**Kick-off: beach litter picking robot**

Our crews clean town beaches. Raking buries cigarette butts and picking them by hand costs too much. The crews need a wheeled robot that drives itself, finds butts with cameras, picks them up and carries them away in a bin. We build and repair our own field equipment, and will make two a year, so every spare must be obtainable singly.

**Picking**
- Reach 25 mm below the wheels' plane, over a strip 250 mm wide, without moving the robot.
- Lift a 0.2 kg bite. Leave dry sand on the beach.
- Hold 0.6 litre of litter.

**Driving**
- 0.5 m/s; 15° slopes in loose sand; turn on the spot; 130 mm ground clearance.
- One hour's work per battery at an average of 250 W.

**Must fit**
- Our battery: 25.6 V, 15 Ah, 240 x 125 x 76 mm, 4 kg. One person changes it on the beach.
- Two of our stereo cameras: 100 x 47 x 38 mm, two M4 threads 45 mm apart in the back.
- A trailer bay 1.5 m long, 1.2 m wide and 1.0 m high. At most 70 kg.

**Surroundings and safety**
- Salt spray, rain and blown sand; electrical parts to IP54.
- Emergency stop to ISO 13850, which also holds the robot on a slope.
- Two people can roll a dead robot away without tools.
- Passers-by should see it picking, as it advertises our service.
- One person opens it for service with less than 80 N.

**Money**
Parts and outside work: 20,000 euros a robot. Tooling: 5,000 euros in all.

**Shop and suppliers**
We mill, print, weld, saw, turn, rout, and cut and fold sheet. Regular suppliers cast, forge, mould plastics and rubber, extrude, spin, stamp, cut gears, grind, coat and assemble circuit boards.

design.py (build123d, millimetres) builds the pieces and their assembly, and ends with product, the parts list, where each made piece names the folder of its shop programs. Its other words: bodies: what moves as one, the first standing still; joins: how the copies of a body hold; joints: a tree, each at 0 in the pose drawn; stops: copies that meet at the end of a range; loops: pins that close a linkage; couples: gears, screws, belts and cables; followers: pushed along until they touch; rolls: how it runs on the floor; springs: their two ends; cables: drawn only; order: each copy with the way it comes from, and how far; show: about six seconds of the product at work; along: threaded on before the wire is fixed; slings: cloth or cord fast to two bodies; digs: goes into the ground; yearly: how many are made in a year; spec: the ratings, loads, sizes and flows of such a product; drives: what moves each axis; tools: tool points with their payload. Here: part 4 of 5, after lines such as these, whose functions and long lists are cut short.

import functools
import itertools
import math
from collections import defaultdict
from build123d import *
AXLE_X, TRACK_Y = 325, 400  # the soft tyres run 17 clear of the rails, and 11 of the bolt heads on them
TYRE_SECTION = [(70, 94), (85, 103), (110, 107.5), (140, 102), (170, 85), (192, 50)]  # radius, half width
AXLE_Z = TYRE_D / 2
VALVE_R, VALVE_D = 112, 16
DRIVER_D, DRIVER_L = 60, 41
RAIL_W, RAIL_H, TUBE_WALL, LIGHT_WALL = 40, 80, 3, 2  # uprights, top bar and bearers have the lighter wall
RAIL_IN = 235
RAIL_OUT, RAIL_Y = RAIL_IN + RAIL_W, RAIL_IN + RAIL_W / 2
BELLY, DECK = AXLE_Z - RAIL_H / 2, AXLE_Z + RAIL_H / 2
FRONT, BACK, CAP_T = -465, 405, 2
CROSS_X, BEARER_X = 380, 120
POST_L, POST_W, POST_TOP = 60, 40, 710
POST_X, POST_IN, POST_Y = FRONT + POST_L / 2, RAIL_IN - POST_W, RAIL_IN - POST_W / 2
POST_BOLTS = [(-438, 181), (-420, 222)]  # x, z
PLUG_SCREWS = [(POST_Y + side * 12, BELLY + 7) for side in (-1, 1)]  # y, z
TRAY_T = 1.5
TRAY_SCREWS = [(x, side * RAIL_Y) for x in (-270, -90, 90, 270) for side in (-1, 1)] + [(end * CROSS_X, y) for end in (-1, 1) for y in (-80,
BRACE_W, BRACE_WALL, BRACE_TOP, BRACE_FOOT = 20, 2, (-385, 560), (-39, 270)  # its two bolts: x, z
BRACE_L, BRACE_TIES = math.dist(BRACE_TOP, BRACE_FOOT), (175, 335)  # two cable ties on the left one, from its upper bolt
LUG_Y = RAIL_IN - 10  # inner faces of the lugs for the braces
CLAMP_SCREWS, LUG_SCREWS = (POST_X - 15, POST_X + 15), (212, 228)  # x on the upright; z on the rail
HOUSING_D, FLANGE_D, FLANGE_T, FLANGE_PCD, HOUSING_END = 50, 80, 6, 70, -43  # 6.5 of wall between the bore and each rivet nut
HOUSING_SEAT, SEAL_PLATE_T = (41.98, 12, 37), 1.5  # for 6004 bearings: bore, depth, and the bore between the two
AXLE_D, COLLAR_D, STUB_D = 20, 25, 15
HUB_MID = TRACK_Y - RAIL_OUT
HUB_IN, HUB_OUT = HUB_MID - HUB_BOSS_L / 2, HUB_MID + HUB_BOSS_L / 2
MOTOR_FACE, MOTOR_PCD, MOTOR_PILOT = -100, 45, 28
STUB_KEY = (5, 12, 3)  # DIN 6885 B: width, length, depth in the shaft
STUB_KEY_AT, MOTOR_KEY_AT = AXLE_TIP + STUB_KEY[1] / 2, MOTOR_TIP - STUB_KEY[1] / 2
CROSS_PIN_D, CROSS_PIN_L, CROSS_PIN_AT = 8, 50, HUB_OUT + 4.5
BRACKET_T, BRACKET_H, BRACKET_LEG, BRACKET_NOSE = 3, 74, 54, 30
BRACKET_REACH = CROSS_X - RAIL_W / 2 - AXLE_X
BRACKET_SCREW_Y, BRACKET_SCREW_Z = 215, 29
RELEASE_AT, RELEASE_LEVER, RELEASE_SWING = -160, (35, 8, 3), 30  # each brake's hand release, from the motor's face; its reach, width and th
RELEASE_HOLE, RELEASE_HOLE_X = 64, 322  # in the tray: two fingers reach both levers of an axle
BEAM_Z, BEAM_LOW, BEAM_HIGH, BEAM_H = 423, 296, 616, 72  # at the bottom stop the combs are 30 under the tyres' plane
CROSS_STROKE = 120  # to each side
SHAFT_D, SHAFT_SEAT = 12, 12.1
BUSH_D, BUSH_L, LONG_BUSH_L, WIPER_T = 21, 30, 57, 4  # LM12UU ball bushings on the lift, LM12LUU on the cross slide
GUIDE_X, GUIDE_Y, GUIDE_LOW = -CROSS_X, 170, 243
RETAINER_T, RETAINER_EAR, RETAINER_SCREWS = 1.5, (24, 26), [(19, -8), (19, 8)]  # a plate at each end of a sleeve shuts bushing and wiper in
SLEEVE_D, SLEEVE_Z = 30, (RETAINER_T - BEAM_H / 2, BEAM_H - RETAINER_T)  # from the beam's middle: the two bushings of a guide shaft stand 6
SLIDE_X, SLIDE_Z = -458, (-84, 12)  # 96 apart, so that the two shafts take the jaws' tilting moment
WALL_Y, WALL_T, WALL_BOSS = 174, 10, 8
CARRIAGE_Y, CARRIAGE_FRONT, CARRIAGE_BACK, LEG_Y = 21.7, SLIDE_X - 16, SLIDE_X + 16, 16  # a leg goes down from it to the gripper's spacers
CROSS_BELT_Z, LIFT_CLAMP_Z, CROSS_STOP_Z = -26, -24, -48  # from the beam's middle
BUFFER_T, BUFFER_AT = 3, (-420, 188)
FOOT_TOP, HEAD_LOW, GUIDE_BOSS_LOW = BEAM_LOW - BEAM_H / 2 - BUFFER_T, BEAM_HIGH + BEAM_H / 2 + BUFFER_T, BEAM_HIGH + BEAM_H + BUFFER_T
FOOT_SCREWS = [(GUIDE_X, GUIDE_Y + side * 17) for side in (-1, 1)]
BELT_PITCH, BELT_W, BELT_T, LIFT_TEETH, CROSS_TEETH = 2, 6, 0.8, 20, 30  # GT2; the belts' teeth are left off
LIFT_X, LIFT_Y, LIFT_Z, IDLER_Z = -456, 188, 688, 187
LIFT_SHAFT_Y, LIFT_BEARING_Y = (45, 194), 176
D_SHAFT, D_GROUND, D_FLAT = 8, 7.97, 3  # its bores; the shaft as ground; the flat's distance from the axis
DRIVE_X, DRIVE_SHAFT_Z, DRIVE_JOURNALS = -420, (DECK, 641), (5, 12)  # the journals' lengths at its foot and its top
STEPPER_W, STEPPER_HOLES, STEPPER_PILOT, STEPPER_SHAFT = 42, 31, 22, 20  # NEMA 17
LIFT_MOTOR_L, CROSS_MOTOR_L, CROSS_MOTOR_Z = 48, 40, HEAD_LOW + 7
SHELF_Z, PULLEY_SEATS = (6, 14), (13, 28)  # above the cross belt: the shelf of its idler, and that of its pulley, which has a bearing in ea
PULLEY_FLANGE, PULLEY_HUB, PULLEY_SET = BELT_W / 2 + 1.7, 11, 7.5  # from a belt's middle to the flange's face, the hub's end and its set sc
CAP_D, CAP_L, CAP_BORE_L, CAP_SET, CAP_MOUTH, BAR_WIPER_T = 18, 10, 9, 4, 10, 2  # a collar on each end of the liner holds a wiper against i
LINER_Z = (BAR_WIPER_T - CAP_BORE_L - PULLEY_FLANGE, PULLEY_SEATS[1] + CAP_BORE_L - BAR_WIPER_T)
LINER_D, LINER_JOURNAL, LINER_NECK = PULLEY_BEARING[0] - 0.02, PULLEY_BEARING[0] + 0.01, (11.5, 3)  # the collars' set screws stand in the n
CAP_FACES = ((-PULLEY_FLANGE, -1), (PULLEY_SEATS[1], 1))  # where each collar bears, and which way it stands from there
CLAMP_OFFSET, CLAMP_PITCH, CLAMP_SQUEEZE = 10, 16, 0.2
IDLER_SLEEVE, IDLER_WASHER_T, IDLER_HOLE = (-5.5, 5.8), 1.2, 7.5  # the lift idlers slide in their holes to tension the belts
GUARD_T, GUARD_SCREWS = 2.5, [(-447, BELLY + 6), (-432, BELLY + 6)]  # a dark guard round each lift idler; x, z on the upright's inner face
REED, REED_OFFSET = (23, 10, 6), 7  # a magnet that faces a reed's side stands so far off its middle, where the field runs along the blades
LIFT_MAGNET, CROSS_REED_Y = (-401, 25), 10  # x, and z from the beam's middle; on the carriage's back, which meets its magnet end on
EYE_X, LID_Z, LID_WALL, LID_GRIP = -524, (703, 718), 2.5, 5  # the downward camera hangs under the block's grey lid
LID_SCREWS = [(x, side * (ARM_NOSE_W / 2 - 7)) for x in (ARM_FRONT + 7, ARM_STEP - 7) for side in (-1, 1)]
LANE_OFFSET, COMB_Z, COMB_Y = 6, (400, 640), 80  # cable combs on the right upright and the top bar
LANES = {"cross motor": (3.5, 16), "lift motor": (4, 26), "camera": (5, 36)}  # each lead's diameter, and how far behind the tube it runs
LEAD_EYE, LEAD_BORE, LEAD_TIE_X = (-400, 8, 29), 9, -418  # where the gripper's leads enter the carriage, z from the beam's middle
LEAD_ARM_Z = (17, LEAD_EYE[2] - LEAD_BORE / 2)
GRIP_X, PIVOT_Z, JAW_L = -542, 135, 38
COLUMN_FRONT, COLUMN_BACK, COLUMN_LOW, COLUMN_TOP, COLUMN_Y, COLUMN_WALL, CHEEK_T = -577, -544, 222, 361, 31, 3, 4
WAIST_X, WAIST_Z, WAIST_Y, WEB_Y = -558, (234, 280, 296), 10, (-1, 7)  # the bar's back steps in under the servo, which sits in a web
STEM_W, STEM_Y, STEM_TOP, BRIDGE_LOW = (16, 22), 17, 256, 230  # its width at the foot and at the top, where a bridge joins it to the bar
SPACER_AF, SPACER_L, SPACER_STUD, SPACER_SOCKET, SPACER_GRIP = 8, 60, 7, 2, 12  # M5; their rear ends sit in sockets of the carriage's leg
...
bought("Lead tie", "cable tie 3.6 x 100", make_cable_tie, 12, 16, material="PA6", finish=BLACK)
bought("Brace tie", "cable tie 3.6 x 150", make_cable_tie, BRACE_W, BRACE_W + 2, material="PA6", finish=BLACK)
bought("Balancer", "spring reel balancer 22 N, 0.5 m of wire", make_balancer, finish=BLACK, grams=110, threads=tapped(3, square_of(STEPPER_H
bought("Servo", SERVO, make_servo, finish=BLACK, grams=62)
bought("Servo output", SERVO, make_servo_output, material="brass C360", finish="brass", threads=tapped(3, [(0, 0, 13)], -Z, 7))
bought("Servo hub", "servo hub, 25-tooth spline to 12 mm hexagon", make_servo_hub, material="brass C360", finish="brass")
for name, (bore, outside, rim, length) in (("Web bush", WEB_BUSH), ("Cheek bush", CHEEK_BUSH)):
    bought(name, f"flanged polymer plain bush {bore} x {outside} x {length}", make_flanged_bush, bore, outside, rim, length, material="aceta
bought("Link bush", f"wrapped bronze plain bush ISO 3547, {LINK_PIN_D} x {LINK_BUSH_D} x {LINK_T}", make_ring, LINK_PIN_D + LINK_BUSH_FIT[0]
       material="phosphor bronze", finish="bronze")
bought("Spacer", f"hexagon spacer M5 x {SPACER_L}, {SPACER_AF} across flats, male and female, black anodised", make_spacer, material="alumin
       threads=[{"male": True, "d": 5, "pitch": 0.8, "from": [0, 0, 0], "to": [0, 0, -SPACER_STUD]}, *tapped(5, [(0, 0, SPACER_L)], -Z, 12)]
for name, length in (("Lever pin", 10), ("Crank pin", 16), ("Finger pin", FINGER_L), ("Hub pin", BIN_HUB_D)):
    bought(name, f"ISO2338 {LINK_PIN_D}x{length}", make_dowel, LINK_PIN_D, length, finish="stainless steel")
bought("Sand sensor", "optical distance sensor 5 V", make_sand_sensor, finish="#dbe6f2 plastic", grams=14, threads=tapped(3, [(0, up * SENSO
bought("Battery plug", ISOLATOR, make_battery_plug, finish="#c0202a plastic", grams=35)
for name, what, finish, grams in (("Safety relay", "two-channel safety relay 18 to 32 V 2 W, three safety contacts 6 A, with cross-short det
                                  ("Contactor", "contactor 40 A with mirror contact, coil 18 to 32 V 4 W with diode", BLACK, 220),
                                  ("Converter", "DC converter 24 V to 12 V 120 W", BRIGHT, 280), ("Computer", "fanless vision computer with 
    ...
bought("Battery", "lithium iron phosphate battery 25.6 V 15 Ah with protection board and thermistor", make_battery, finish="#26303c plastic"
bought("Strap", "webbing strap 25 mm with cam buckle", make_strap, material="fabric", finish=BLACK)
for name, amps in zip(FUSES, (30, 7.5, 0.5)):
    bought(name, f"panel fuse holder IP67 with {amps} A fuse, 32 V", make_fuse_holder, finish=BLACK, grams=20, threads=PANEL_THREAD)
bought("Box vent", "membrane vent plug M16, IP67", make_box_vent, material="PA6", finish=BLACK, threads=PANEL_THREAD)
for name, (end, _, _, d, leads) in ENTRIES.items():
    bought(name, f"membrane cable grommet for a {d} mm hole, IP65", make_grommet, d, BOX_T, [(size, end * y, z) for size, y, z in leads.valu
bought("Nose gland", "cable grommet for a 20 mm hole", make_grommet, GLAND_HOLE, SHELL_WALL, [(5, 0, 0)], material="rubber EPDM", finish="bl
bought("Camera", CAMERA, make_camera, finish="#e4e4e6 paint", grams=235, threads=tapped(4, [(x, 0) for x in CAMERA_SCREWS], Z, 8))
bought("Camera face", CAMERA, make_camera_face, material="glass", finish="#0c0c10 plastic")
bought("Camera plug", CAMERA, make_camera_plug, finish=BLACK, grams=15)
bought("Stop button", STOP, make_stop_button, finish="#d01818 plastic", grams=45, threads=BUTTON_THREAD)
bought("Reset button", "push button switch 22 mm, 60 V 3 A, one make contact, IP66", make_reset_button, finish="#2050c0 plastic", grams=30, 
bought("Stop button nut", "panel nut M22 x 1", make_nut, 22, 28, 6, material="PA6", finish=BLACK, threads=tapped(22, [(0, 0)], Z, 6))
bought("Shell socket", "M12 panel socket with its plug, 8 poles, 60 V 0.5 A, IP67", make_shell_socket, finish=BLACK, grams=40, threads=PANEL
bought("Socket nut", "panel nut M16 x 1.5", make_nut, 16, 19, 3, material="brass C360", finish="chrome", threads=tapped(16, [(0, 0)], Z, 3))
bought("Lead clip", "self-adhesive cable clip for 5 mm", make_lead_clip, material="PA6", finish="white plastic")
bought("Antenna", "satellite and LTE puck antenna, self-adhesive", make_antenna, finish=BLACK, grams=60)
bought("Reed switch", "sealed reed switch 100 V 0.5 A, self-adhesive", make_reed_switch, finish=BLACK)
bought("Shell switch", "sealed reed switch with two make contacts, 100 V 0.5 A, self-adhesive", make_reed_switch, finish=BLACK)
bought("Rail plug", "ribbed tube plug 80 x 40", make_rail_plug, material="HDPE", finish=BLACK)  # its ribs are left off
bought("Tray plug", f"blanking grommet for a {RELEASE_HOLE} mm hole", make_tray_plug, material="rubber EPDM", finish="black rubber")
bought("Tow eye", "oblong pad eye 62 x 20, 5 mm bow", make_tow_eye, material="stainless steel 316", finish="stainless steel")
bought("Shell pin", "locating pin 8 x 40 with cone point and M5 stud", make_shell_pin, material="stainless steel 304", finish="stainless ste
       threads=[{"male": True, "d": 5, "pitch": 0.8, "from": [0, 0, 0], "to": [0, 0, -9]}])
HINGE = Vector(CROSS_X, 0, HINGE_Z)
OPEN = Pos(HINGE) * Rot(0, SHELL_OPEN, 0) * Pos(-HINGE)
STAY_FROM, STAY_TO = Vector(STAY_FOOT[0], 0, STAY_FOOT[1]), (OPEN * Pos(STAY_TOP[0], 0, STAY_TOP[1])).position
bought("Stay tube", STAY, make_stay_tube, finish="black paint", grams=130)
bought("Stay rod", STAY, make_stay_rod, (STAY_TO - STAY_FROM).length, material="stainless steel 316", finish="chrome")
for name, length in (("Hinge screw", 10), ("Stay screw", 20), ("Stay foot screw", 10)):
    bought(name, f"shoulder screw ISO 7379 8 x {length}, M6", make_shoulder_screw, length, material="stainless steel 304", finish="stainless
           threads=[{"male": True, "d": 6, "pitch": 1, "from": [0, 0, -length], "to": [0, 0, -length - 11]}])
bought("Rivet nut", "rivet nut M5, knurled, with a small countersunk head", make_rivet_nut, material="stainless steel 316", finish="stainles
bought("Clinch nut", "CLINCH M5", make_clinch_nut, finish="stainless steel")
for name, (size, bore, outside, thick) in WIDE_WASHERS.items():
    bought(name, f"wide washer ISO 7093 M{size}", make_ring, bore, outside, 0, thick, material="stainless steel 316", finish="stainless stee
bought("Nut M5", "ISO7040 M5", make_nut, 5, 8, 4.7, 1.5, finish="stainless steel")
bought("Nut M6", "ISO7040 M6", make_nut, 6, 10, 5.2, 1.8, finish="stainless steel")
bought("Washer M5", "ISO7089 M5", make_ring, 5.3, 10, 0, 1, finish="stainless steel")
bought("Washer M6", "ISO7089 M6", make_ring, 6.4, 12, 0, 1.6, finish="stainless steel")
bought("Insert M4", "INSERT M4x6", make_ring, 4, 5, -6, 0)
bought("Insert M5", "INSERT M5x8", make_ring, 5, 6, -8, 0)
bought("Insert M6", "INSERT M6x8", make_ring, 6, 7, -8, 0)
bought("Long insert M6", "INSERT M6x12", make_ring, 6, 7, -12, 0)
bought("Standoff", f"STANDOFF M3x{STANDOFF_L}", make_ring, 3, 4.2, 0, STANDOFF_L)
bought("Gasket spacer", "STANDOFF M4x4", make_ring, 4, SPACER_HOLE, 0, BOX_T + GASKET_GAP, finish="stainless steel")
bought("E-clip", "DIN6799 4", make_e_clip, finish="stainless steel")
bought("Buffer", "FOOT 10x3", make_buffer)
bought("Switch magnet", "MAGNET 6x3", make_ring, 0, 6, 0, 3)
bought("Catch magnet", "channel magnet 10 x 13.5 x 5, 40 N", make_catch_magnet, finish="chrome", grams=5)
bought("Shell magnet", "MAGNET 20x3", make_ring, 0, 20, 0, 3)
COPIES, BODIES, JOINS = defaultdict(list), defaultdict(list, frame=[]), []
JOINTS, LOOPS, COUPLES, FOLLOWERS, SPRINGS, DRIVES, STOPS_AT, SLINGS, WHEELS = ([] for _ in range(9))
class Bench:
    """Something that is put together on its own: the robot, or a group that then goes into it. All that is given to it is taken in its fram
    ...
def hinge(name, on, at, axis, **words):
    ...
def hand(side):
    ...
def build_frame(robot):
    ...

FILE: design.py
def build_portal(robot):
    portal = Bench("portal")
    post = portal.put("Right upright", (POST_X, POST_Y, BELLY))
    bar = portal.put("Top bar", (POST_X, 0, POST_TOP + POST_W / 2), weld=post)
    portal.put("Left upright", (POST_X, -POST_Y, BELLY), -Z, weld=bar)
    for side in SIDES:
        robot.put("Rail cap", (FRONT, side * RAIL_Y, AXLE_Z), -X, 70)
        robot.put("Rail plug", Pos(BACK, side * RAIL_Y, AXLE_Z) * Rot(0, 0, 180), X, 30, press=f"{hand(side)} rail-1")
        portal.rivet_nuts(f"{hand(side)} upright-1")
        plug = Bench(f"{hand(side).lower()} plug")
        plug.put(f"{hand(side)} upright plug", (POST_X, side * POST_Y, BELLY))
        plug.put("Nut M5", Plane((LIFT_X, side * (POST_IN + LIGHT_WALL), IDLER_Z), Z, Y * side), Y * -side, 15)
        portal.take(plug, -Z, 90)
        for y, z in PLUG_SCREWS:
            portal.screw("TAPPING 2.9x9.5", (FRONT, side * y, z), -X)
    robot.take(portal, -X, 90)
    for side in SIDES:
        out = Y * side
        for x, z in POST_BOLTS:
            robot.screw("ISO4762 M6x90", (x, side * RAIL_OUT, z), out)
            robot.along("Washer M6", (x, side * POST_IN, z), -out)
            robot.along("Nut M6", (x, side * (POST_IN - 1.6), z), -out)
        top, foot = (Vector(x, side * LUG_Y, z) for x, z in (BRACE_TOP, BRACE_FOOT))
        clamp = robot.put("Brace clamp", Plane(top, X, Z * side), out, 30)
        robot.along("Insert M6", top, -out, press=clamp)
        for x in CLAMP_SCREWS:
            robot.screw_on("Wide washer", "ISO7380 M5x16", (x, side * (RAIL_IN + 5), top.Z), out)
        lug = robot.put("Rail lug", Plane(foot, X * side, Z), Z, 60)
        robot.along("Insert M6", foot, -out, press=lug)
        for z in LUG_SCREWS:
            robot.screw_on("Wide washer", "ISO7380 M5x20", (foot.X, foot.Y, z), -out)
        along = (foot - top).normalized()
        brace = Bench(f"{hand(side).lower()} brace", frame=Plane(top - out * BRACE_W / 2, along, along.cross(Y)))
        tube_copy = brace.put("Brace", Location())
        for x, way in ((0, -X), (BRACE_L, X)):
            brace.put("Brace plug", (x, 0, 0), way, 30)
        for x in BRACE_TIES if side < 0 else ():
            brace.put("Brace tie", Pos(x, 1, 0) * Rot(90, 0, 0), travel=0, tie=tube_copy)
        robot.take(brace, -out, 40)
        for at in (top, foot):
            robot.screw("ISO7380 M6x30", at - out * BRACE_W, -out)


def axle_frame(end, side):
    return Plane((end * AXLE_X, side * RAIL_OUT, AXLE_Z), Z, Y * side)


def wheel_name(end, side):
    return f"{'front' if end < 0 else 'rear'} {hand(side).lower()} wheel"


CORNER_WHEELS = [(end, side) for end in (-1, 1) for side in SIDES]
VALVE_ANGLES = (-115, -55, 20, 164)


def build_drive(robot, end, side):
    wheel, frame = wheel_name(end, side), axle_frame(end, side)
    motor, cartridge, outside = (Bench(f"{wheel} {part}", frame=frame) for part in ("motor", "axle", "screws"))
    outside.steps = robot.steps
    release = wheel.replace("wheel", "brake release")
    case, shaft, lever = motor.unit((0, 0, MOTOR_FACE), Z, 60, ("Gearmotor", None), ("Gearmotor shaft", wheel), ("Brake lever", release))
    motor.put("Motor bracket", Plane((0, 0, MOTOR_FACE), X * -end * side, Z), Z, 40)
    for x, y in circle_of(MOTOR_PCD):
        motor.screw("ISO7380 M5x10", (x, y, MOTOR_FACE + BRACKET_T), Z)
    motor.put("Stub key", (STUB_D / 2 - STUB_KEY[2], 0, MOTOR_KEY_AT), X, 15, wheel)
    motor.put("Wheel coupling", Location(), Z, 55, wheel)
    key_top = STUB_D / 2 - STUB_KEY[2] + STUB_KEY[0]
    motor.screw("ISO4026 M4x10", (key_top + 10, 0, MOTOR_KEY_AT), X, wheel)
    robot.take(motor, Z, 90)
    for z in (-BRACKET_SCREW_Z, BRACKET_SCREW_Z):
        robot.screw("ISO7380 M5x12", (end * (AXLE_X + BRACKET_REACH - BRACKET_T), side * BRACKET_SCREW_Y, AXLE_Z + z), X * -end)
    housing = cartridge.put("Bearing housing", Location())
    rings = [cartridge.bearing("6004", (0, 0, z), way, 25, wheel, housing) for z, way in ((FLANGE_T - 12, Z), (HOUSING_END, -Z))]
    axle = cartridge.put("Stub axle", Location(), Z, 80, wheel, press=rings)
    cartridge.put("Circlip", (0, 0, HOUSING_END - 1.2), -Z, 30, wheel, snap=axle)
    cartridge.put("Stub key", (STUB_D / 2 - STUB_KEY[2], 0, STUB_KEY_AT), X, 30, wheel)
    robot.take(cartridge, Y * side, 80)
    outside.put("Seal plate", (0, 0, FLANGE_T), Z, 230)
    for x, y in circle_of(FLANGE_PCD):
        outside.screw("ISO7380 M5x20", (x, y, FLANGE_T + SEAL_PLATE_T), Z)
    outside.put("V-ring", (0, 0, FLANGE_T + SEAL_PLATE_T), Z, 230, wheel, press=axle)
    outside.screw("ISO4026 M4x10", (key_top + 10, 0, STUB_KEY_AT), X, wheel)
    hinge(wheel, "frame", frame.origin, -Y)
    hinge(release, "frame", frame.offset(MOTOR_FACE + RELEASE_AT).origin, frame.z_dir, range=[0, RELEASE_SWING], holds_by=[case, lever])
    STOPS_AT.extend({"joint": release, "at": at, "between": [lever, case]} for at in (0, RELEASE_SWING))
    DRIVES.append({"joint": wheel, "by": [case, shaft], "rated": 20, "peak": 30, "speed": 180, "brake": True})


def mount_wheel(robot, end, side, valve_angle):
    wheel, frame = wheel_name(end, side), axle_frame(end, side)
    axle = Bench(wheel, wheel, frame)
    axle.steps = robot.steps
    spun = Pos(0, 0, HUB_MID) * Rot(0, 0, side * (90 - valve_angle))
    parts = [axle.place("Tyre", spun), axle.place("Wheel hub", (0, 0, HUB_MID)), axle.place("Valve", spun * Pos(VALVE_R, 0, TYRE_SECTION[2][1]))]
    axle.step(parts, Z, 230)
    JOINS.append([parts[2], parts[0], "press"])  # the valve is moulded into the tyre as sold
    axle.along("Cross pin", (0, -CROSS_PIN_L / 2, CROSS_PIN_AT), Y, 36)
    axle.put("Hub driver", (0, 0, HUB_OUT), Z, 70)
    axle.screw_on("Washer M8", "ISO7380 M8x20", (0, 0, HUB_OUT + DRIVER_L), Z)
    WHEELS.append([wheel, parts[0]])


def build_head(side):
    out, head = Y * side, Bench(f"{hand(side).lower()} head")
    body = head.put(f"{hand(side)} head", (HEAD_AT.X, side * HEAD_AT.Y, HEAD_AT.Z))
    head.bearing("688", Plane((LIFT_X, side * LIFT_BEARING_Y, LIFT_Z), z_dir=-out), out, 20, "lift motor", body)
    head.along("Insert M4", (GUIDE_X + 14, side * GUIDE_Y, GUIDE_SET_Z), X, press=body)
    STOPS_AT.append({"joint": "lift", "at": BEAM_HIGH - BEAM_Z, "between": [f"{hand(side)} beam end-1", head.buffer((BUFFER_AT[0], side * BUFFER_AT[1], HEAD_LOW), -Z, body)]})
    bay = Plane((DRIVE_X, side * GUIDE_Y, CROSS_MOTOR_Z), -X, -Z)
    if side > 0:
        head.unit(bay, Z, 70, ("Cross motor", None), ("Cross rotor", "cross motor"))
    else:
        head.put("Balancer", bay, Z, 70)
    for point in square_of(STEPPER_HOLES)[::1 if side > 0 else 3]:
        head.screw("ISO4762 M3x8", bay.from_local_coords((*point, 4)), -Z)
    if side > 0:
        head.put("Shaft coupling", bay.offset(6), -Z, 30, "cross motor")
        head.screw("ISO4026 M3x6", bay.from_local_coords((8, 0, 13)), -X, "cross motor")
    return head


def build_lift_drive():
    drive = Bench("lift drive")
    drive.put("Camera arm", ARM_AT)
    face = Plane((LIFT_X, LIFT_MOTOR_L / 2, LIFT_Z), Z, Y)
    drive.unit(face, Z, 60, ("Lift motor", None), ("Lift rotor", "lift motor"))
    for point in square_of(STEPPER_HOLES):
        drive.screw("ISO4762 M3x8", face.from_local_coords((*point, 4)), Y)
    lid = Bench("camera lid")
    lid.put("Camera lid", (EYE_X, 0, POST_TOP))
    mount_camera(lid, Plane((EYE_X, 0, POST_TOP), -Y, -Z), "ISO7380 M4x12", LID_GRIP)
    drive.take(lid, Z, 60)
    for x, y in LID_SCREWS:
        drive.screw("TAPPING 2.9x13", (x, y, LID_Z[0] + LID_GRIP), Z)
    for side in SIDES:
        out = Y * side
        on_axis = lambda y: Vector(LIFT_X, side * y, LIFT_Z)
        start = LIFT_MOTOR_L / 2 + 6
        drive.put("Shaft coupling", Plane(on_axis(start), Z, out), out, 40, "lift motor")
        drive.screw("ISO4026 M3x6", on_axis(start + 7) + Z * 8, Z, "lift motor")
        drive.put("Lift shaft", Plane(on_axis(LIFT_SHAFT_Y[0]), out, Z), out, 30, "lift motor")
        drive.screw("ISO4026 M3x6", on_axis(start + 20) + Z * (D_FLAT + 6), Z, "lift motor")
        drive.take(build_head(side), out, 160)
        drive.put("Lift pulley", Plane(on_axis(LIFT_Y), Z, out), out, 30, "lift motor")
        drive.screw("ISO4026 M3x4", on_axis(LIFT_Y - PULLEY_SET) + Z * (D_FLAT + 4), Z, "lift motor")
    return drive


def mount_camera(bench, back, screw, grip):
    parts = [bench.place("Camera", back), bench.place("Camera face", back), bench.place("Camera plug", Plane(back.from_local_coords((-CAMERA_L / 2 - 12, -5, 16)), z_dir=-back.x_dir))]
    bench.step(parts, back.z_dir, 60)
    for x in CAMERA_SCREWS:
        bench.screw_on("Wide washer M4", screw, back.from_local_coords((x, 0, -grip)), -back.z_dir)


def clamp_belt(bench, anvil, body):
    bench.put("Belt clamp", anvil, anvil.y_dir if body == "carriage" else anvil.z_dir, 25, body)
    for x in (-CLAMP_PITCH / 2, CLAMP_PITCH / 2):
        bench.screw("TAPPING 2.9x13", anvil.from_local_coords((x, CLAMP_OFFSET, 4)), anvil.z_dir, body)

def fit_cross_pulley(end, axis, shelf):
    """The upper collar and the pulley hold the two bearings against the shoulder between them, so that neither rests on its press fit. The liner runs dry, on a film of PTFE."""
    turning, flats = "cross pulley", lambda z, up=1: Plane(axis + Z * z, Y * up, Z * up)
    bearing = lambda z, up: end.bearing("6801", Plane(axis + Z * z, z_dir=Z * -up), Z * up, 40, turning, shelf)
    liner = end.put("Pulley liner", flats(0), Z, 50, turning, press=bearing(PULLEY_SEATS[1], 1))  # a sleeve backs the upper bearing's inner ring
    JOINS.append([bearing(PULLEY_SEATS[0], -1), liner, "press"])  # pressed by both its rings, with the liner standing on the anvil
    end.put("Pulley spacer", axis, -Z, 35, turning)
    end.put("Cross pulley", axis, -Z, 35, turning)
    for way in (-X, -Y):
        end.screw("ISO4026 M3x4", axis + Z * PULLEY_SET + way * (LINER_D / 2 + 4), way, turning)
    for (face, up), tip in zip(CAP_FACES, LINER_Z):
        cap = Bench(f"{'upper' if up > 0 else 'lower'} collar", turning, end.frame)
        collar = cap.put("Liner collar", Plane(axis + Z * face, X * up, Z * up))
        cap.put("Bar wiper", flats(tip, up), Z * -up, 15, press=collar)
        end.take(cap, Z * up, 20)
        end.screw("ISO4026 M3x4", axis + Z * (face + up * CAP_SET) - Y * (LINER_NECK[0] / 2 + 4), -Y, turning)


def build_beam_end(side):
    out, end = Y * side, Bench(f"{hand(side).lower()} beam end", "beam", Pos(0, 0, BEAM_Z))
    body = end.put(f"{hand(side)} beam end", (END_AT.X, side * END_AT.Y, 0))
    for up, mouth, edge in zip((-1, 1), SLEEVE_Z, WALL_Z):
        bore = Plane((GUIDE_X, side * GUIDE_Y, mouth), z_dir=Z * -up)
        end.put("Linear bearing", bore.offset(WIPER_T), Z * up, 45, press=body)
        end.put("Wiper", bore, Z * up, 15, press=body)
        plate = Plane(bore.origin, X, Z * up)
        end.put("Retainer", plate, Z * up, 15)
        for point in RETAINER_SCREWS:
            end.screw("TAPPING 2.9x9.5", plate.from_local_coords((*point, RETAINER_T)), Z * up)
        end.along("Insert M4", (SLIDE_X, side * SLIDE_SET_Y, edge), Z * up, press=body)
    STOPS_AT.append({"joint": "cross", "at": side * CROSS_STROKE, "between": ["Carriage-1", end.buffer((SLIDE_X + 2, side * STOP_POST, CROSS_STOP_Z), -out, body)]})
    axis = Vector(DRIVE_X, side * GUIDE_Y, CROSS_BELT_Z)
    if side > 0:
        fit_cross_pulley(end, axis, body)
        end.along("Switch magnet", (CROSS_REED_X - 1, STOP_POST + 3, CROSS_STOP_Z), -Y, glue=body)
    else:
        end.put("Wide washer", axis + Z * IDLER_SLEEVE[1], -Z, 30)
        end.unit(axis, -Z, 30, ("Cross idler", "cross idler"), ("Cross idler sleeve", None))
        end.screw("ISO7380 M5x30", axis + Z * IDLER_SLEEVE[0], -Z)
        end.along("Wide washer", axis + Z * SHELF_Z[1], Z)
        end.along("Nut M5", axis + Z * (SHELF_Z[1] + IDLER_WASHER_T), Z)
        end.along("Switch magnet", (LIFT_MAGNET[0], 3 - LINK_Y[1], LIFT_MAGNET[1]), -Y, glue=body)
    return end


def build_beam():
    beam = Bench("beam", "beam", Pos(0, 0, BEAM_Z))
    carriage = beam.put("Carriage", CARRIAGE_AT, body="carriage")
    beam.put("Reed switch", Plane((CARRIAGE_BACK, CROSS_REED_Y, CROSS_STOP_Z), Y, X), X, 20, "carriage", glue=carriage)
    beam.along("Finger pin", (*FINGER_AT, LEAD_ARM_Z[0]), Z, body="carriage", press=carriage)
    beam.put("Lead tie", (LEAD_TIE_X, LEAD_EYE[1], LEAD_EYE[2] - 4), travel=0, body="carriage", tie=carriage)
    for z in SLIDE_Z:
        bush = beam.along("Long linear bearing", (SLIDE_X, 0, z), Y, 65, "carriage")
        for side in SIDES:
            beam.along("Bush circlip", (SLIDE_X, side * CARRIAGE_Y, z), Y * side, body="carriage", snap=bush)
        beam.put("Slide shaft", Plane((SLIDE_X, -SLIDE_END, z), z_dir=Y), Y, 240)
        for side in SIDES:
            bellows = beam.put("Bellows", Plane((SLIDE_X, side * WALL_Y, z), z_dir=Y * -side), Y * side, 170, press=[bush, f"{hand(side)} beam end-1"])
            SLINGS.append([bellows, "beam", "carriage"])
    for side in SIDES:
        beam.take(build_beam_end(side), Y * side, 50)
        for up, z in zip((-1, 1), SLIDE_Z):
            beam.screw("ISO4026 M4x8", (SLIDE_X, side * SLIDE_SET_Y, z + up * (SHAFT_D / 2 + 8)), Z * up)
    beam.put("Cross belt", Plane((DRIVE_X, 0, CROSS_BELT_Z), Y, Z), travel=0)
    clamp_belt(beam, Plane((CROSS_ANVIL, 0, CROSS_BELT_Z), -Y, X), "carriage")
    beam.take(build_gripper(), -X, 30)
    for (x, y, z), side in itertools.product(SPACERS, SIDES):
        beam.screw("ISO4762 M5x20", (x + SPACER_L + SPACER_GRIP, side * y, z - BEAM_Z), X, "carriage")
    return beam


def build_gantry(robot):
    for side in SIDES:
        foot = robot.put("Shaft foot" if side > 0 else "Left shaft foot", (FOOT_AT.X, side * FOOT_AT.Y, DECK), Z, 30)
        for x, y in FOOT_SCREWS:
            robot.screw("ISO4762 M5x20", (x, side * y, DECK + 11), Z)
        STOPS_AT.append({"joint": "lift", "at": BEAM_LOW - BEAM_Z, "between": [f"{hand(side)} beam end-1", robot.buffer((BUFFER_AT[0], side * BUFFER_AT[1], FOOT_TOP), Z, foot)]})
        idler = f"{hand(side).lower()} idler"
        robot.along("Wide washer", (LIFT_X, side * POST_IN, IDLER_Z), Y * -side)
        wheel, _ = robot.unit(Plane((LIFT_X, side * LIFT_Y, IDLER_Z), Z, Y * side), -X, 30, ("Lift idler", idler), ("Lift idler sleeve", None))
        robot.screw("ISO7380 M5x25", (LIFT_X, side * (LIFT_Y + IDLER_SLEEVE[0]), IDLER_Z), Y * -side)
        hinge(idler, "frame", (LIFT_X, side * LIFT_Y, IDLER_Z), Y)
        number = wheel.rpartition("-")[2]
        COUPLES.append({"follows": idler, "drive": "lift motor", "between": [wheel, f"Lift pulley-{number}"], "belt": f"Lift belt-{number}"})
    robot.take(build_lift_drive(), -X, 130)
    for x, y in TOP_SCREWS:
        robot.along(fastener("TAPPING 4.2x16"), (x, y, POST_TOP + LIGHT_WALL), Z, 65)
    fit_bin_holder(robot)
    robot.take(build_beam(), -X, 120)
    for side in SIDES:
        robot.put("Guide shaft", (GUIDE_X, side * GUIDE_Y, GUIDE_LOW), Z, 520)
        robot.screw("ISO4026 M4x8", (GUIDE_X + SHAFT_D / 2 + 8, side * GUIDE_Y, GUIDE_SET_Z), X)
    bar = robot.put("Drive shaft", Plane((DRIVE_X, GUIDE_Y, DRIVE_SHAFT_Z[0]), Z, -X), -Z, 500, "cross motor")
    JOINS.append([robot.bearing("688", (DRIVE_X, GUIDE_Y, DECK), -Z, 90, "cross motor", "Shaft foot-1"), bar, "glue"])  # medium retaining compound, which a puller frees
    robot.screw("ISO4026 M3x6", (DRIVE_X - D_FLAT - 6, GUIDE_Y, CROSS_MOTOR_Z - 26), -X, "cross motor")
    for side in SIDES:
        robot.put("Lift belt", Plane((LIFT_X, side * LIFT_Y, (LIFT_Z + IDLER_Z) / 2), Z, Y), travel=0)
        clamp_belt(robot, Plane((LIFT_ANVIL, side * LIFT_Y, BEAM_Z + LIFT_CLAMP_Z), Z * -side, -X), "beam")
        robot.put(f"{hand(side)} idler guard", (LIFT_X, side * POST_IN, IDLER_Z), Y * -side, 30)
        for x, z in GUARD_SCREWS:
            robot.screw("TAPPING 2.9x13", (x, side * (POST_IN - GUARD_T), z), Y * -side)
    robot.put("Reed switch", Plane((FRONT + POST_L, -LANE_Y, LIFT_REED_Z), Z, X), X, 20, glue="Left upright-1")  # shut from 9 under the top stop up to it
    for z in COMB_Z:
        robot.put("Cable comb", (FRONT + POST_L, LANE_Y, z), X, 20, glue="Right upright-1")
    robot.put("Cable comb", Plane((FRONT + POST_L, COMB_Y, POST_TOP + LANE_OFFSET), X, -Y), X, 20, glue="Top bar-1")
    JOINTS.append({"name": "lift", "type": "slide", "on": "frame", "moves": "beam", "at": [GUIDE_X, 0, BEAM_Z], "axis": Z, "range": [BEAM_LOW - BEAM_Z, BEAM_HIGH - BEAM_Z]})
    # The gripper goes down anywhere along the cross slide. It goes into or out of the top 10 of the lift only right of -80, where the finger is clear of the bin's lever; so the cross slide is homed first
    JOINTS.append({"name": "cross", "type": "slide", "on": "beam", "moves": "carriage", "at": [SLIDE_X, 0, BEAM_Z], "axis": Y, "range": [-CROSS_STROKE, CROSS_STROKE]})
    hinge("lift motor", "frame", ARM_AT, Y)
    hinge("cross motor", "frame", (DRIVE_X, GUIDE_Y, CROSS_MOTOR_Z), Z)
    hinge("cross pulley", "beam", (DRIVE_X, GUIDE_Y, BEAM_Z + CROSS_BELT_Z), Z)
    hinge("cross idler", "beam", (DRIVE_X, -GUIDE_Y, BEAM_Z + CROSS_BELT_Z), Z)
    COUPLES[:0] = [{"follows": "lift motor", "drive": "lift", "ratio": 360 / (LIFT_TEETH * BELT_PITCH), "between": ["Lift pulley-1", "Right beam end-1"], "belt": "Lift belt-1"},
                   {"follows": "cross pulley", "drive": "cross", "ratio": -360 / (CROSS_TEETH * BELT_PITCH), "between": ["Cross pulley-1", "Carriage-1"], "belt": "Cross belt-1"},
                   {"follows": "cross motor", "drive": "cross pulley", "ratio": 1, "between": ["Drive shaft-1", "Pulley liner-1"]},
                   {"follows": "cross idler", "drive": "cross pulley", "between": ["Cross idler-1", "Cross pulley-1"], "belt": "Cross belt-1"}]
    DRIVES.append({"joint": "lift", "by": ["Lift motor-1", "Lift rotor-1"], "rated": 55, "peak": 75, "speed": 200})  # 0.5 N m on a pitch radius of 6.4
    DRIVES.append({"joint": "cross", "by": ["Cross motor-1", "Cross rotor-1"], "rated": 33, "peak": 45, "speed": 200})  # 0.45 N m on 9.5


def build_linkage():
    """Foot, links and crank are pinned together on the bench."""
    linkage, on_pin = Bench("linkage", "carriage"), lambda at, y: Vector(at[0], y, at[1])
    linkage.put("Jaw head", COLUMN_AT)
    for name, lever, y, x in zip(("front", "rear"), LEVER_PINS, LINK_PLANES, PIVOTS):
        down, half = (on_pin(lever, y) - on_pin(CRANK_PIN, y)).normalized(), Bench(f"{name} jaw", f"{name} jaw")
        jaw_copy, bushed = half.put(f"{name.title()} jaw", (x, 0, PIVOT_Z)), Bench(f"{name} link", f"{name} link")
        link = bushed.put("Jaw link", Plane(on_pin(CRANK_PIN, y), down, Y))
        for eye in (CRANK_PIN, lever):
            bushed.along("Link bush", on_pin(eye, y), Y, 10, press=link)
        half.take(bushed, -down, 20)
        half.put("Lever pin", Plane(on_pin(lever, y + LINK_T + LINK_PLAY + FORK_T), z_dir=-Y), Y, 25, press=jaw_copy)
        linkage.take(half, down, LINK_L + 30)
        linkage.along("Jaw pin", (x, 0, PIVOT_Z), -Y, 90)
        for side in SIDES:
            linkage.put("E-clip", Plane((x, side * (PIN_CLIP + 0.05), PIVOT_Z), -Z, Y * side), Z, 15)
        hinge(f"{name} link", "jaws", on_pin(CRANK_PIN, y), Y)
        hinge(f"{name} jaw", "carriage", (x, 0, PIVOT_Z), Y)
        LOOPS.append({"between": [f"{name} link", f"{name} jaw"], "at": on_pin(lever, y), "axis": Y})
    crank = linkage.put("Crank", SPLINE, -SPLINE.y_dir, 30, "jaws")
    linkage.put("Crank pin", Plane(on_pin(CRANK_PIN, CRANK_TOP - 0.2), z_dir=-Y), Y, 30, "jaws", press=crank)
    return linkage


def build_gripper():
    gripper, outside = Bench("gripper", "carriage"), COLUMN_Y + CHEEK_T
    hinge("jaws", "carriage", (SERVO_X, SERVO_HUB_Y, SERVO_Z), Y, range=[0, CRANK_SWING])  # the servo's crank
    column = gripper.put("Column", COLUMN_AT)
    for (x, y, z), side in itertools.product(SPACERS, SIDES):
        gripper.along("Insert M5", (x, side * y, z), X, press=column)
    gripper.put("Web bush", Plane((SERVO_X, WEB_Y[1] + WEB_BUSH[3] - BUSH_FLANGE_T, SERVO_Z), z_dir=-Y), Y, 30, press=column)
    gripper.put("Column sole", (SOLE_SCREWS[0][0], 0, COLUMN_LOW - CHEEK_T), -Z, 15)
    for x, y in SOLE_SCREWS:
        gripper.screw_on("Wide washer M3", "TAPPING 2.9x13", (x, y, COLUMN_LOW - CHEEK_T), -Z)
    tabs = Plane((SERVO_X, WEB_Y[0], SERVO_Z), -Z, Y)
    servo = gripper.unit(tabs, -Y, 50, ("Servo", None), ("Servo output", "jaws"))
    for x, z in SERVO_SCREWS:
        gripper.screw("TAPPING 2.9x9.5", tabs.from_local_coords((z, x, -2.5)), -Y)
    gripper.put("Servo hub", SPLINE, Y, 35, "jaws", press=servo[1])
    gripper.screw("ISO7380 M3x8", SPLINE.offset(SERVO_HUB_L).origin, Y, "jaws")
    gripper.take(build_linkage(), Y, 80)
    for y, z in TENON_SCREWS:
        gripper.screw("TAPPING 2.9x13", (GRIP_X + STEM_W[0] / 2, y, z), X)
    for side in SIDES:
        side_plate = Bench("right cheek", "carriage") if side > 0 else gripper
        cheek = side_plate.put("Cheek" if side > 0 else "Left cheek", Plane((GRIP_X, side * (COLUMN_Y + CHEEK_T / 2), PIVOT_Z), X, -Y), Y * side, 30)
        if side > 0:
            side_plate.put("Cheek bush", Plane((SERVO_X, COLUMN_Y, SERVO_Z), z_dir=Y), -Y, 15, press=cheek)
            side_plate.put("Sand sensor", Plane((SENSOR_AT[0], outside, SENSOR_AT[1]), X, Y), Y, 20)
            for x, z in SENSOR_SCREWS:
                side_plate.screw_on("Wide washer M3", "ISO7380 M3x10", (x, COLUMN_Y, z), -Y)
            gripper.take(side_plate, Y, 30)
        for x, z in COLUMN_BOSSES:
            gripper.screw_on("Wide washer M3", "TAPPING 2.9x13", (x, side * outside, z), Y * side)
    for (x, y, z), side in itertools.product(SPACERS, SIDES):
        gripper.put("Spacer", Plane((x, side * y, z), Z, X), X, 20)
    DRIVES.append({"joint": "jaws", "by": servo, "rated": 0.7, "peak": 2, "speed": 210})  # near shut, 2 N m gives 55 N at each comb
    return gripper


def fit_bin_holder(robot):
    """The shaft goes down through the left head, the lever and the holder into the left foot. It runs dry in the nylon."""
    (x, y), (behind, out, high) = BIN_PIVOT, BIN_STOP
    STOPS_AT.append({"joint": "bin", "at": 0, "between": ["Bin holder-1", robot.buffer((x + out, y - behind - BUFFER_T, DECK + high), Y, "Left shaft foot-1")]})
    spring = robot.put("Bin spring", BIN_FRAME * Pos(0, 0, SPRING_Z), Z, 30)
    holder = robot.put("Bin holder", BIN_FRAME, Z, 60, "bin")
    lever = robot.put("Bin lever", BIN_FRAME * Pos(0, 0, BIN_LEVER_Z[0] - DECK), -Z, 30, "bin")
    robot.put("Bin shaft", BIN_FRAME * Pos(0, 0, BIN_SHAFT_Z[0] - DECK), Z, 480, "bin")
    for hub, z in zip((holder, lever), BIN_PINS):
        robot.along("Hub pin", (x - BIN_HUB_D / 2, y, z), X, 30, "bin", press=hub)
    robot.put("Bin", BIN_FRAME * Pos(BIN_AT), Z, 80, "bin", rests=holder)
    hinge("bin", "frame", (x, y, DECK), Z, range=[0, BIN_SWING + 2])
    FOLLOWERS.append({"joint": "bin", "between": [lever, "Finger pin-1"], "toward": -1})
    foot, top = ((BIN_FRAME * Pos(0, 0, SPRING_Z) * Pos(end)).position for end in SPRING_ENDS)
    SPRINGS.append({"copy": spring, "from": ["frame", foot], "to": ["bin", top]})


def mount_units(bench, *walls):
    for name in UNITS:
        for where, frame in unit_frames(name):
            if where in walls:
                bench.unit(frame, [frame.z_dir * 30, Z * BOX_H], 0, (name, None), *[("Battery plug", "battery plug")] * (name == "Battery socket"))
                for point in unit_screws(name):
                    bench.screw("ISO7380 M4x8", frame.from_local_coords((*point, -LEDGE_T if where == "ledge" else -BOX_T)), -frame.z_dir)


def mount_in_panel(box, piece, at, out):
    box.along(piece, at, out, 50)
    box.along("Socket nut", Vector(at) - out * BOX_T, -out, 45)


def close_opening(bench, gasket, plate, thick, face, screws, rim):
    """Lays a gasket on a face of the box, and screws its plate down on the spacers; the foam is drawn at its free thickness, about the middle of the gap."""
    bench.put(gasket, face.offset((GASKET_GAP - GASKET_T) / 2), face.z_dir, 20, glue=rim)
    cover = bench.put(plate, face.offset(GASKET_GAP), face.z_dir, 20)
    for point in screws:
        bench.screw("ISO7380 M4x6", face.from_local_coords((*point, GASKET_GAP + thick)), face.z_dir)
    return cover


def build_electrics(robot):
    box = Bench("box")
    body = box.put("Box body", (0, 0, DECK))  # TIG welds; powder coated as one
    walls = [box.put(f"{hand(side)} box side", Plane((0, side * (BOX_Y - BOX_T / 2), DECK), X, -Y), Y * side, 20, weld=body) for side in SIDES]
    box.put("Battery shelf", BATTERY_SEAT, Z, 260, weld=walls)
    rim = box.put("Box rim", RIM_FACE.offset(-BOX_T), Z, 20, weld=[body, *walls])
    for face, screws, sheet in ((RIM_FACE, COVER_SCREWS, rim), (HATCH_FACE, HATCH_SCREWS, walls[0])):
        for point in screws:
            box.put("Gasket spacer", Plane(face.from_local_coords((*point, -BOX_T)), z_dir=face.z_dir), -face.z_dir, 5, press=sheet)
    posts = [(BOARD_AT[0] + x, BOARD_AT[1] + y) for x, y in BOARD_HOLES]
    for x, y in posts:
        box.put("Standoff", (x, y, DECK), -Z, 20, press=body)
    for name, (end, y, z, *_) in ENTRIES.items():
        box.put(name, Plane((end * BOX_X, y, z), Y * end, X * end), X * end, 25, snap=body)
    for y in SHELL_SOCKET_Y:
        mount_in_panel(box, "Shell socket", (BOX_X, y, SHELL_SOCKET_Z), X)
    mount_in_panel(box, "Box vent", (BOX_X, 0, VENT_Z), X)
    for name, x in FUSES.items():
        mount_in_panel(box, name, (x, BOX_Y, FUSE_Z), Y)
    box.put("Controller board", (*BOARD_AT, DECK + STANDOFF_L), Z, 40)
    for x, y in posts:
        box.screw("ISO7380 M3x8", (x, y, DECK + STANDOFF_L + BOARD_T), Z)
    mount_units(box, "floor", "front", "rear")
    robot.take(box, Z, 60)
    for x, y in BOX_SCREWS:
        robot.screw("ISO7380 M5x12", (x, y, FLOOR), Z)
    cover = close_opening(robot, "Box gasket", "Box cover", BOX_T, RIM_FACE, COVER_SCREWS, rim)
    robot.put("Antenna", (ANTENNA_X, 0, DECK + BOX_H), Z, 20, glue=cover)


def fit_battery(robot):
    """Last of all, and as it is changed: through the hatch, with the shell open."""
    battery = robot.put("Battery", BATTERY_SEAT, Y, 600)
    robot.put("Strap", BATTERY_SEAT, travel=0, tie=[battery, "Battery shelf-1"])
    close_opening(robot, "Hatch gasket", "Hatch", HATCH_T, HATCH_FACE, HATCH_SCREWS, "Right box side-1")


def build_ledge(robot):
    ledge = Bench("ledge")
    ledge.put("Ledge", (0, LEDGE_Y, DECK))
    mount_units(ledge, "ledge")
    robot.take(ledge, Z, 30)
    for x in (-BEARER_X, BEARER_X):
        robot.screw("ISO7380 M5x12", (x, LEDGE_Y, DECK + LEDGE_T), Z)
    JOINTS.append({"name": "battery plug", "type": "slide", "on": "frame", "moves": "battery plug", "at": unit_frames("Battery socket")[0][1].origin, "axis": -X, "range": [0, PLUG_PULL], "comes_out": True})
    STOPS_AT.append({"joint": "battery plug", "at": 0, "between": ["Battery plug-1", "Battery socket-1"]})


def fit_rim_frame(hood, shell):
    """The welded U goes in through the mouth ahead of its place, slides back into the leaves and is bolted through them."""
    frame = Bench("rim frame", "shell", OPEN)
    first = frame.put("Rim leg", RIM_LEGS[1])  # TIG welds, in a jig
    tie = frame.put("Rim tie", (RIM_TIE.X, 0, RIM_TIE.Z), -Y, 30, weld=first)
    frame.put("Rim leg", RIM_LEGS[-1], -Y, 30, weld=tie)
    for leg in RIM_LEGS.values():
        frame.put("Rim plug", leg, -leg.x_dir, RIM_BOLTS[-1] + 20)
    hood.take(frame, [X * -190, Z * -200], 0)
    for side in SIDES:
        for at in LEAF_SEATS[side][:-1]:
            inner = at.offset(-LEAF_GRIP - RIM_TUBE[0])
            hood.screw_on("Wide washer", "ISO7380 M5x40", at.origin, at.z_dir)
            hood.along("Washer M5", inner.origin, -at.z_dir)
            hood.along("Nut M5", inner.offset(-1).origin, -at.z_dir)
        wall = guide_seat(side)
        hood.put("Guide block", wall, [wall.x_dir * side * 45, Y * -side * 60, Z * -150], glue=shell)


def fit_stay(hood, robot, side):
    """Hangs a gas spring on its leaf, rod down, so that its seal stays oiled."""
    name, out, along = f"{hand(side).lower()} stay", Y * side, (STAY_TO - STAY_FROM).normalized()
    top, foot = STAY_TO + out * STAY_Y, STAY_FROM + out * STAY_Y
    stay = hood.unit(Plane(top, along.cross(Y), -along), -out, 20, ("Stay tube", name), ("Stay rod", f"{name} rod"))
    hood.along("Stay screw", top - out * 5, -out, 45, "shell")
    robot.put("Stay lug", Plane(STAY_FROM + out * STAY_FACE, X * side, Z), -out, 30)
    for x in STAY_SCREWS:
        robot.screw("ISO7380 M5x25", (x, side * STAY_FACE, STAY_FOOT[1]), -out)
    hinge(f"{name} rod", "frame", foot, Y)
    JOINTS.append({"name": name, "type": "slide", "on": f"{name} rod", "moves": name, "at": top, "axis": along})
    LOOPS.append({"between": [name, "shell"], "at": top, "axis": Y})
    STOPS_AT.append({"joint": "shell", "at": 0, "between": stay})
    return stay

def build_shell(robot):
    """Rim frame, hinges and gas springs are fitted on the bench. The shell comes off with two plugs and, once the tray is down, six screws from under the belly."""
    hood, as_it_stands = Bench("shell", "shell", OPEN), Bench("shell")
    as_it_stands.steps = hood.steps
    shell = hood.put("Shell", Location())
    for name in GLAZED:  # bedded in a bead of elastic adhesive, which is drawn as a thin line
        flat = facet(name).offset(-SHELL_WALL - BOND - PANE_T / 2)
        at = flat if name in PANES else Plane(flat.origin, flat.x_dir, -flat.z_dir)
        middle = flat.from_local_coords(tuple(sum(map(Vector, window(name)), Vector()) / len(window(name)))) - flat.z_dir * 30
        hood.put(PANES.get(name) or PANES[left(name)], at, [flat.z_dir * -30, Vector(FRONT + 100, 0, 2 * RIM) - middle, Z * -500], glue=shell)
    hood.put("Camera mount", NOSE_CAMERA, NOSE_CAMERA.z_dir, 20)
    hood.put("Nose gland", GLAND, GLAND.z_dir, 20, snap=shell)
    mount_camera(hood, NOSE_CAMERA.offset(MOUNT_T), "ISO7380 M4x25", MOUNT_T + SHELL_WALL)
    for button, at in [*(("Stop button", at) for at in (*STOPS, *NOSE_STOPS)), ("Reset button", RESET)]:
        hood.put(button, at, at.z_dir, 55)
        nut = at.offset(-SHELL_WALL)  # it comes in through the mouth, as the panes do
        hood.put("Stop button nut", Plane(nut.origin, z_dir=-at.z_dir), [at.z_dir * -50, Vector(FRONT + 100, 0, 2 * RIM) - nut.offset(-50).origin, Z * -500])
    for side in SIDES:
        out, at = Y * side, LEAF_SEATS[side][-1]
        leaf = hood.put(f"{hand(side)} leaf", HINGE + out * LUG_Y, -out, 40, glue=shell)
        hood.put("Nut M5", Plane(at.offset(-LEAF_GRIP).origin, at.x_dir, -at.z_dir), -at.z_dir, 15)
        hood.screw_on("Wide washer", "ISO7380 M5x25", at.origin, at.z_dir)
        hood.along("Long insert M6", HINGE + out * (LUG_Y + 5), -out, press=leaf)
        hood.along("Long insert M6", (STAY_TOP[0], side * (STAY_FACE + 10), STAY_TOP[1]), -out, press=leaf)
    for place in LEAD_CLIPS:
        hood.put("Lead clip", inside_wall(*place), -Y, 20, glue=shell)
    for place, side in itertools.product(STOP_CLIPS, SIDES):
        hood.put("Lead clip", inside_wall(*place, side), Y * -side, 20, glue=shell)
    fit_rim_frame(hood, shell)
    magnet = inside_wall("XPRQ", SHELL_MAGNET_X, RIM + 18)
    hood.along("Shell magnet", magnet.origin, -magnet.z_dir, glue=shell)
    robot.put("Shell switch", (SHELL_SWITCH_X, RAIL_IN + 5, DECK), Z, 20, glue="Right rail-1")
    for side in SIDES:
        out, rail_copy = Y * side, f"{hand(side)} rail-1"
        wall = inside_wall("XPRQ", CATCH_X, DECK + STRIKE_T - 0.1, side)
        catch = hood.put("Catch block", wall, -out, 30, glue=shell)
        hood.put("Catch magnet", wall, -out, 30, glue=catch)
        robot.put("Strike", (CATCH_X, side * (RAIL_IN + 9), DECK), Z, 15, glue=rail_copy)
        robot.put("Shell pin", (SHELL_PIN[0], side * SHELL_PIN[1], DECK), Z, 20)
        for x, y in RESTS:
            rest = robot.buffer((x, side * y, DECK), Z, rail_copy)
        lug = Bench(f"{hand(side).lower()} hinge lug")
        angle = lug.put("Hinge lug", Plane((CROSS_X, side * LUG_Y, DECK), X * -side, Z))
        for x, y in HINGE_SCREWS:
            lug.put("Clinch nut", (x, side * y, DECK + LUG_T), Z, 10, press=angle)
        as_it_stands.take(lug, -out, 40)
        as_it_stands.along("Hinge screw", HINGE + out * (LUG_Y - LUG_T), -out, 40, "shell")
        stay = fit_stay(as_it_stands, robot, side)
    robot.take(hood, [Z * 25, X * 25, Z * 600], 0)
    for side in SIDES:
        for x, y in HINGE_SCREWS:
            robot.along(fastener("ISO7380 M5x12"), (x, side * y, DECK - TUBE_WALL), -Z, RAIL_H + 20)
        robot.along("Stay foot screw", STAY_FROM + Y * side * (STAY_Y - 5), Y * -side, 40)
    hinge("shell", "frame", HINGE, Y, range=[-SHELL_OPEN, 0], holds_by=stay)  # open, the gas springs hold it; shut, its weight and the two catch magnets, which 57 N at the nose pulls off
    STOPS_AT.append({"joint": "shell", "at": -SHELL_OPEN, "between": [shell, rest]})


def fit_tray(robot):
    """To move the rover without power, its two plugs are pulled and the four brake levers behind them swung aside."""
    tray = robot.put("Tray", (0, 0, BELLY - TRAY_T), -Z, 20)
    for x, y in TRAY_SCREWS:
        robot.screw("ISO7380 M5x12", (x, y, BELLY - TRAY_T), -Z)
    for end in SIDES:
        robot.along("Tray plug", (end * RELEASE_HOLE_X, 0, BELLY - TRAY_T), -Z, snap=tray)


ROBOT = Bench("robot")


def build_robot():
    build_frame(ROBOT)
    for end, side in CORNER_WHEELS:
        build_drive(ROBOT, end, side)
    build_ledge(ROBOT)
    build_portal(ROBOT)
    build_gantry(ROBOT)
    build_electrics(ROBOT)
    build_shell(ROBOT)
    fit_tray(ROBOT)
    for (end, side), angle in zip(CORNER_WHEELS, VALVE_ANGLES):
        mount_wheel(ROBOT, end, side, angle)
    fit_battery(ROBOT)


def copies(name):
    part = PIECES[name][0]()
    return [at * part for at in COPIES[name]]


build_robot()


# ---------------------------------------------------------------- cables
# 25.6 V, 30 A   battery (29.2 V full), fuse, battery plug (the isolator; pulled, it takes the charger), the two terminals; 4 mm2 leads
# 24 V, 25 A     switched by the contactor: both motor drivers, and through the right one the controller board (4 A)
# 12 V, 10 A     converter, fed ahead of the contactor through the 7.5 A fuse: computer, network switch, radio
# 25.6 V, 0.5 A  through a fuse of its own behind the 7.5 A one: safety relay and contactor coil (0.25 A)
# 5 V, 2 A       regulator on the controller board: microcontroller, servo, sand sensor
# Wheel motors   one channel of their side's driver each (15 A; 7 A peak); motor, Hall encoder and brake cores share a cable
# 24 V, 1.2 A    brake rail: from the board's fuse out through the safety relay's second contact and back; the board reads it as its stop input
# Brakes         released from the brake rail by the board's two MOSFET outputs (0.6 A each), through the drivers' signal leads, which also carry a hardware serial link each
# Steppers       one A4988 with its heat sink each on the board (1.2 A); the home switches and the sand sensor go to its inputs, the servo to a PWM output
# Cameras        power and data over Ethernet from the network switch
# Stop circuit   two channels of the safety relay, each through all four stop buttons and the shell switch; an open or shorted channel opens the relay's contacts. The first
#                drops the contactor, which cuts all drives; the second opens the brake rail, so the brakes fall in whatever the software does or the rolling motors feed back.
#                Only the reset button, with the contactor's mirror contact shut, brings them back; the computer reads the third contact
# A lead that is drawn once carries all its cores, out and back

CABLES = []
RED, DARK, ORANGE, GREY, GREEN = (f"{colour} rubber" for colour in ("red", "black", "orange", "grey", "#58b030"))
LEDGE_LANE = -BOX_Y - 10


def run(body, d, *corners):
    """Straight stretches between these corners, joined by bends of four diameters' radius where there is room."""
    corners = [Vector(*p) for p in corners]
    legs = [b - a for a, b in zip(corners, corners[1:])]
    ways = [leg.normalized() for leg in legs]
    wanted = [0, *(4 * d * math.tan(math.radians(a.get_angle(b)) / 2) for a, b in zip(ways, ways[1:])), 0]
    room = [leg.length / (a + b + 1) for leg, a, b in zip(legs, wanted, wanted[1:])]
    points = [(corners[0], ways[0])]
    for k, at in enumerate(corners[1:-1]):
        if back := wanted[k + 1] * min(1, *room[k:k + 2]):
            points += [(at - ways[k] * back, ways[k]), (at + ways[k + 1] * back, ways[k + 1])]
    return held(body, *points, (corners[-1], ways[-1]))


def held(body, *points):
    """Points and directions on a body; those of the shell are given as it lies shut."""
    at = OPEN if body == "shell" else Location()
    return [[body, (at * Pos(*p)).position, (Rot(*at.orientation) * Pos(*way)).position] for p, way in points]


def cable(d, finish, through):
    CABLES.append({"d": d, "finish": finish, "through": through})


def lead(d, finish, *corners):
    cable(d, finish, run("frame", d, *corners))


def port(name, x, y, out, k=0):
    """A terminal on the face of a unit, and the corner that stands out from it."""
    return [unit_frames(name)[k][1].from_local_coords((x, y, UNITS[name][0][2] + h)) for h in (0, out)]


def socket(name, z):
    x, y = SOCKETS[name]
    return [(BOARD_AT[0] + x, BOARD_AT[1] + y, at) for at in (DECK + STANDOFF_L + BOARD_T, z)]


def shell_socket(k, *outs):
    """Corners on the axis of a socket in the box's rear wall."""
    return [(BOX_X + out, SHELL_SOCKET_Y[k], SHELL_SOCKET_Z) for out in outs]


def grommet(name, which, *xs):
    """Corners on the line of a lead through one of the box's grommets."""
    _, y, z, _, leads = ENTRIES[f"{name} grommet"]
    return [(x, y + leads[which][1], z + leads[which][2]) for x in xs]


def fuse(name, *ys):
    """Corners on a fuse holder's axis, from the terminal at its tip."""
    return [(FUSES[name], y, FUSE_Z) for y in (BOX_Y - 40, *ys)]


def wire_supply():
    plus, minus = (BATTERY_SEAT.from_local_coords((BATTERY[0] / 2 + 4, side * POLE_Y, POLE_Z + 7)) for side in SIDES)
    plug = unit_frames("Battery socket")[0][1].from_local_coords((-1.5 * UNITS["Battery socket"][0][0], 4, 0))
    to_plug = lambda x, z: [(x, LEDGE_LANE, z), (plug.X - 25, LEDGE_LANE, z), (plug.X - 10, plug.Y, z), (plug.X, plug.Y, z)]
    lead(5, RED, plus, (plus.X, plus.Y, FUSE_Z - 6))
    lead(5, RED, *fuse("Fuse holder", -135), (-95, -135, FUSE_Z), *grommet("Front left", "plus", -95, -270), *to_plug(-270, 266))
    lead(5, DARK, minus, (minus.X, minus.Y, 438), (minus.X, -129, 438), (-75, -129, 438), *grommet("Front left", "minus", -75, -280), *to_plug(-280, 252))
    lead(5, RED, *port("Battery socket", -5, -4, 24), *port("Terminal", -5, -4, 30)[::-1])
    lead(5, DARK, *port("Battery socket", -15, -4, 42), *port("Terminal", -5, -4, 48, 1)[::-1])
    lead(5, RED, *port("Terminal", 5, 6, 28), (278, -201, 298), *grommet("Rear left", "plus", 278, 205), (205, -135, 330), *port("Contactor", -14, -12, 30)[::-1])
    lead(5, DARK, *port("Terminal", 5, 6, 20, 1), (268, -201, 290), *grommet("Rear left", "minus", 268, 150), (150, -136, 345), *port("Motor driver", 24, -20, 66)[::-1])
    lead(5, RED, *port("Contactor", 10, -6, 60), *port("Motor driver", -24, -20, 26)[::-1])
    for y, finish in ((8, RED), (-8, DARK)):
        lead(5, finish, *port("Motor driver", -35, y, 25), *port("Motor driver", 35, y, 25, 1)[::-1])
    small = FUSES["Small fuse holder"]
    lead(3, ORANGE, *port("Terminal", -5, 6, 36), (288, -201, 306), *grommet("Rear left", "small fuse", 288, 90), (90, plus.Y, 305), (small, plus.Y, 305), (small, plus.Y, FUSE_Z - 6))
    lead(3, ORANGE, *fuse("Small fuse holder", 125), (small, 32, 473.5), *port("Converter", -32, -18, 200)[::-1])
    lead(3, DARK, *port("Terminal", 5, 11, 14, 1), (298, -196, 284), *grommet("Rear left", "converter", 298, 112), (112, -100, 297), (112, 20, 297), *port("Converter", -32, -30, 24)[::-1])
    lead(4, DARK, *port("Converter", -32, -6, 226), *port("Computer", 59, 30, 60)[::-1])
    lead(4, DARK, *port("Converter", -32, 6, 238), *port("Network switch", -29, 22, 60)[::-1])
    lead(4, DARK, *port("Converter", -32, 32, 144), *port("Radio", -3, 28, 60)[::-1])
    lead(5, RED, *port("Motor driver", -24, -20, 110, 1), (106, 104, 314), (-80, 60, 314), *socket("supply", 314)[::-1])


def wire_wheels():
    for k, side in enumerate(SIDES[::-1]):
        for end, up, out in ((-1, 0, 88), (1, -20, 45)):
            terminal, entry = port("Motor driver", side * -35, up, out, k), f"{'Front' if end < 0 else 'Rear'} {hand(side).lower()}"
            through = grommet(entry, "wheel", terminal[1].X, AXLE_X if end > 0 else -BOX_X - 28)
            x, y, z = through[1]
            down = [(x, side * 22, z), (x, side * 22, AXLE_Z + 25)] if end > 0 else [(x, y, AXLE_Z), (x, side * 22, AXLE_Z), (25 - AXLE_X, side * 22, AXLE_Z)]  # the front ones pass under the bin
            lead(7, DARK, *terminal, *through, *down)
        lead(4, GREY, *port("Motor driver", side * -24, 20, 320, k), *socket(f"{hand(side).lower()} driver", 370)[::-1])


def lane(name):
    """A gantry lead's diameter, and the x at which it runs through the combs."""
    d, behind = LANES[name]
    return d, FRONT + POST_L + behind


def up_the_gantry(name, k, z):
    """From the board's socket through the front right grommet and up behind the right upright."""
    start, low, x = socket(name, 320 + 10 * k), 266 + 10 * k, lane(name)[1]
    slot, down = grommet("Front right", name, -205, -280 - 10 * k), (-175 + 15 * k, 150)
    return [*start, (*down, start[1][2]), (*down, slot[0][2]), *slot, (slot[1][0], LANE_Y, low), (x, LANE_Y, low), (x, LANE_Y, z)]


def wire_gantry():
    top = POST_TOP + LANE_OFFSET
    d, x = lane("lift motor")
    lead(d, DARK, *up_the_gantry("lift motor", 1, top), (x, 37, top), (x, 37, LIFT_Z - 8), (x, 0, LIFT_Z - 8), (LIFT_X + STEPPER_W / 2, 0, LIFT_Z - 8))
    d, x = lane("cross motor")
    lead(d, DARK, *up_the_gantry("cross motor", 0, LIFT_Z), (DRIVE_X + STEPPER_W / 2 - 2, GUIDE_Y + STEPPER_W / 2 - 2, LIFT_Z))
    wire_gripper()
    x, brace = CROSS_REED_X - CARRIAGE_BACK + FRONT + POST_L, lambda at: (Vector(BRACE_TOP[0], 0, BRACE_TOP[1]) * (BRACE_L - at) + Vector(BRACE_FOOT[0], 0, BRACE_FOOT[1]) * at) / BRACE_L + Y * (BRACE_W + 1 - LUG_Y)
    lead(2, DARK, *socket("lift switch", 320), (-190, -129, 320), *grommet("Front left", "lift switch", -190, -258), (-258, -196, 300), (-95, -196, 300), brace(360), brace(40),
         (x + 10, 5 - LANE_Y, BRACE_TOP[1]), (x, -LANE_Y, BRACE_TOP[1] + 30), (x, -LANE_Y, LIFT_REED_Z - REED[0] / 2))
    plug, over = (EYE_X + 5, CAMERA_L / 2 + 54, POST_TOP - 16), POST_TOP + POST_W + 5
    d, x = lane("camera")
    lead(d, GREEN, *port("Network switch", 38, -5, 75), *grommet("Front right", "camera", -133, -305), (-305, LANE_Y, 303), (x, LANE_Y, 303), (x, LANE_Y, over), (x, 130, over),
         (plug[0], 130, over), (plug[0], 130, plug[2]), plug)
    cable(1, "stainless steel", held("frame", ((DRIVE_X, -GUIDE_Y, CROSS_MOTOR_Z - 4), -Z)) + held("beam", ((DRIVE_X + 14, 8 - GUIDE_Y, BEAM_Z + CROSS_BELT_Z + SHELF_Z[1]), -Z)))  # the balancer's wire
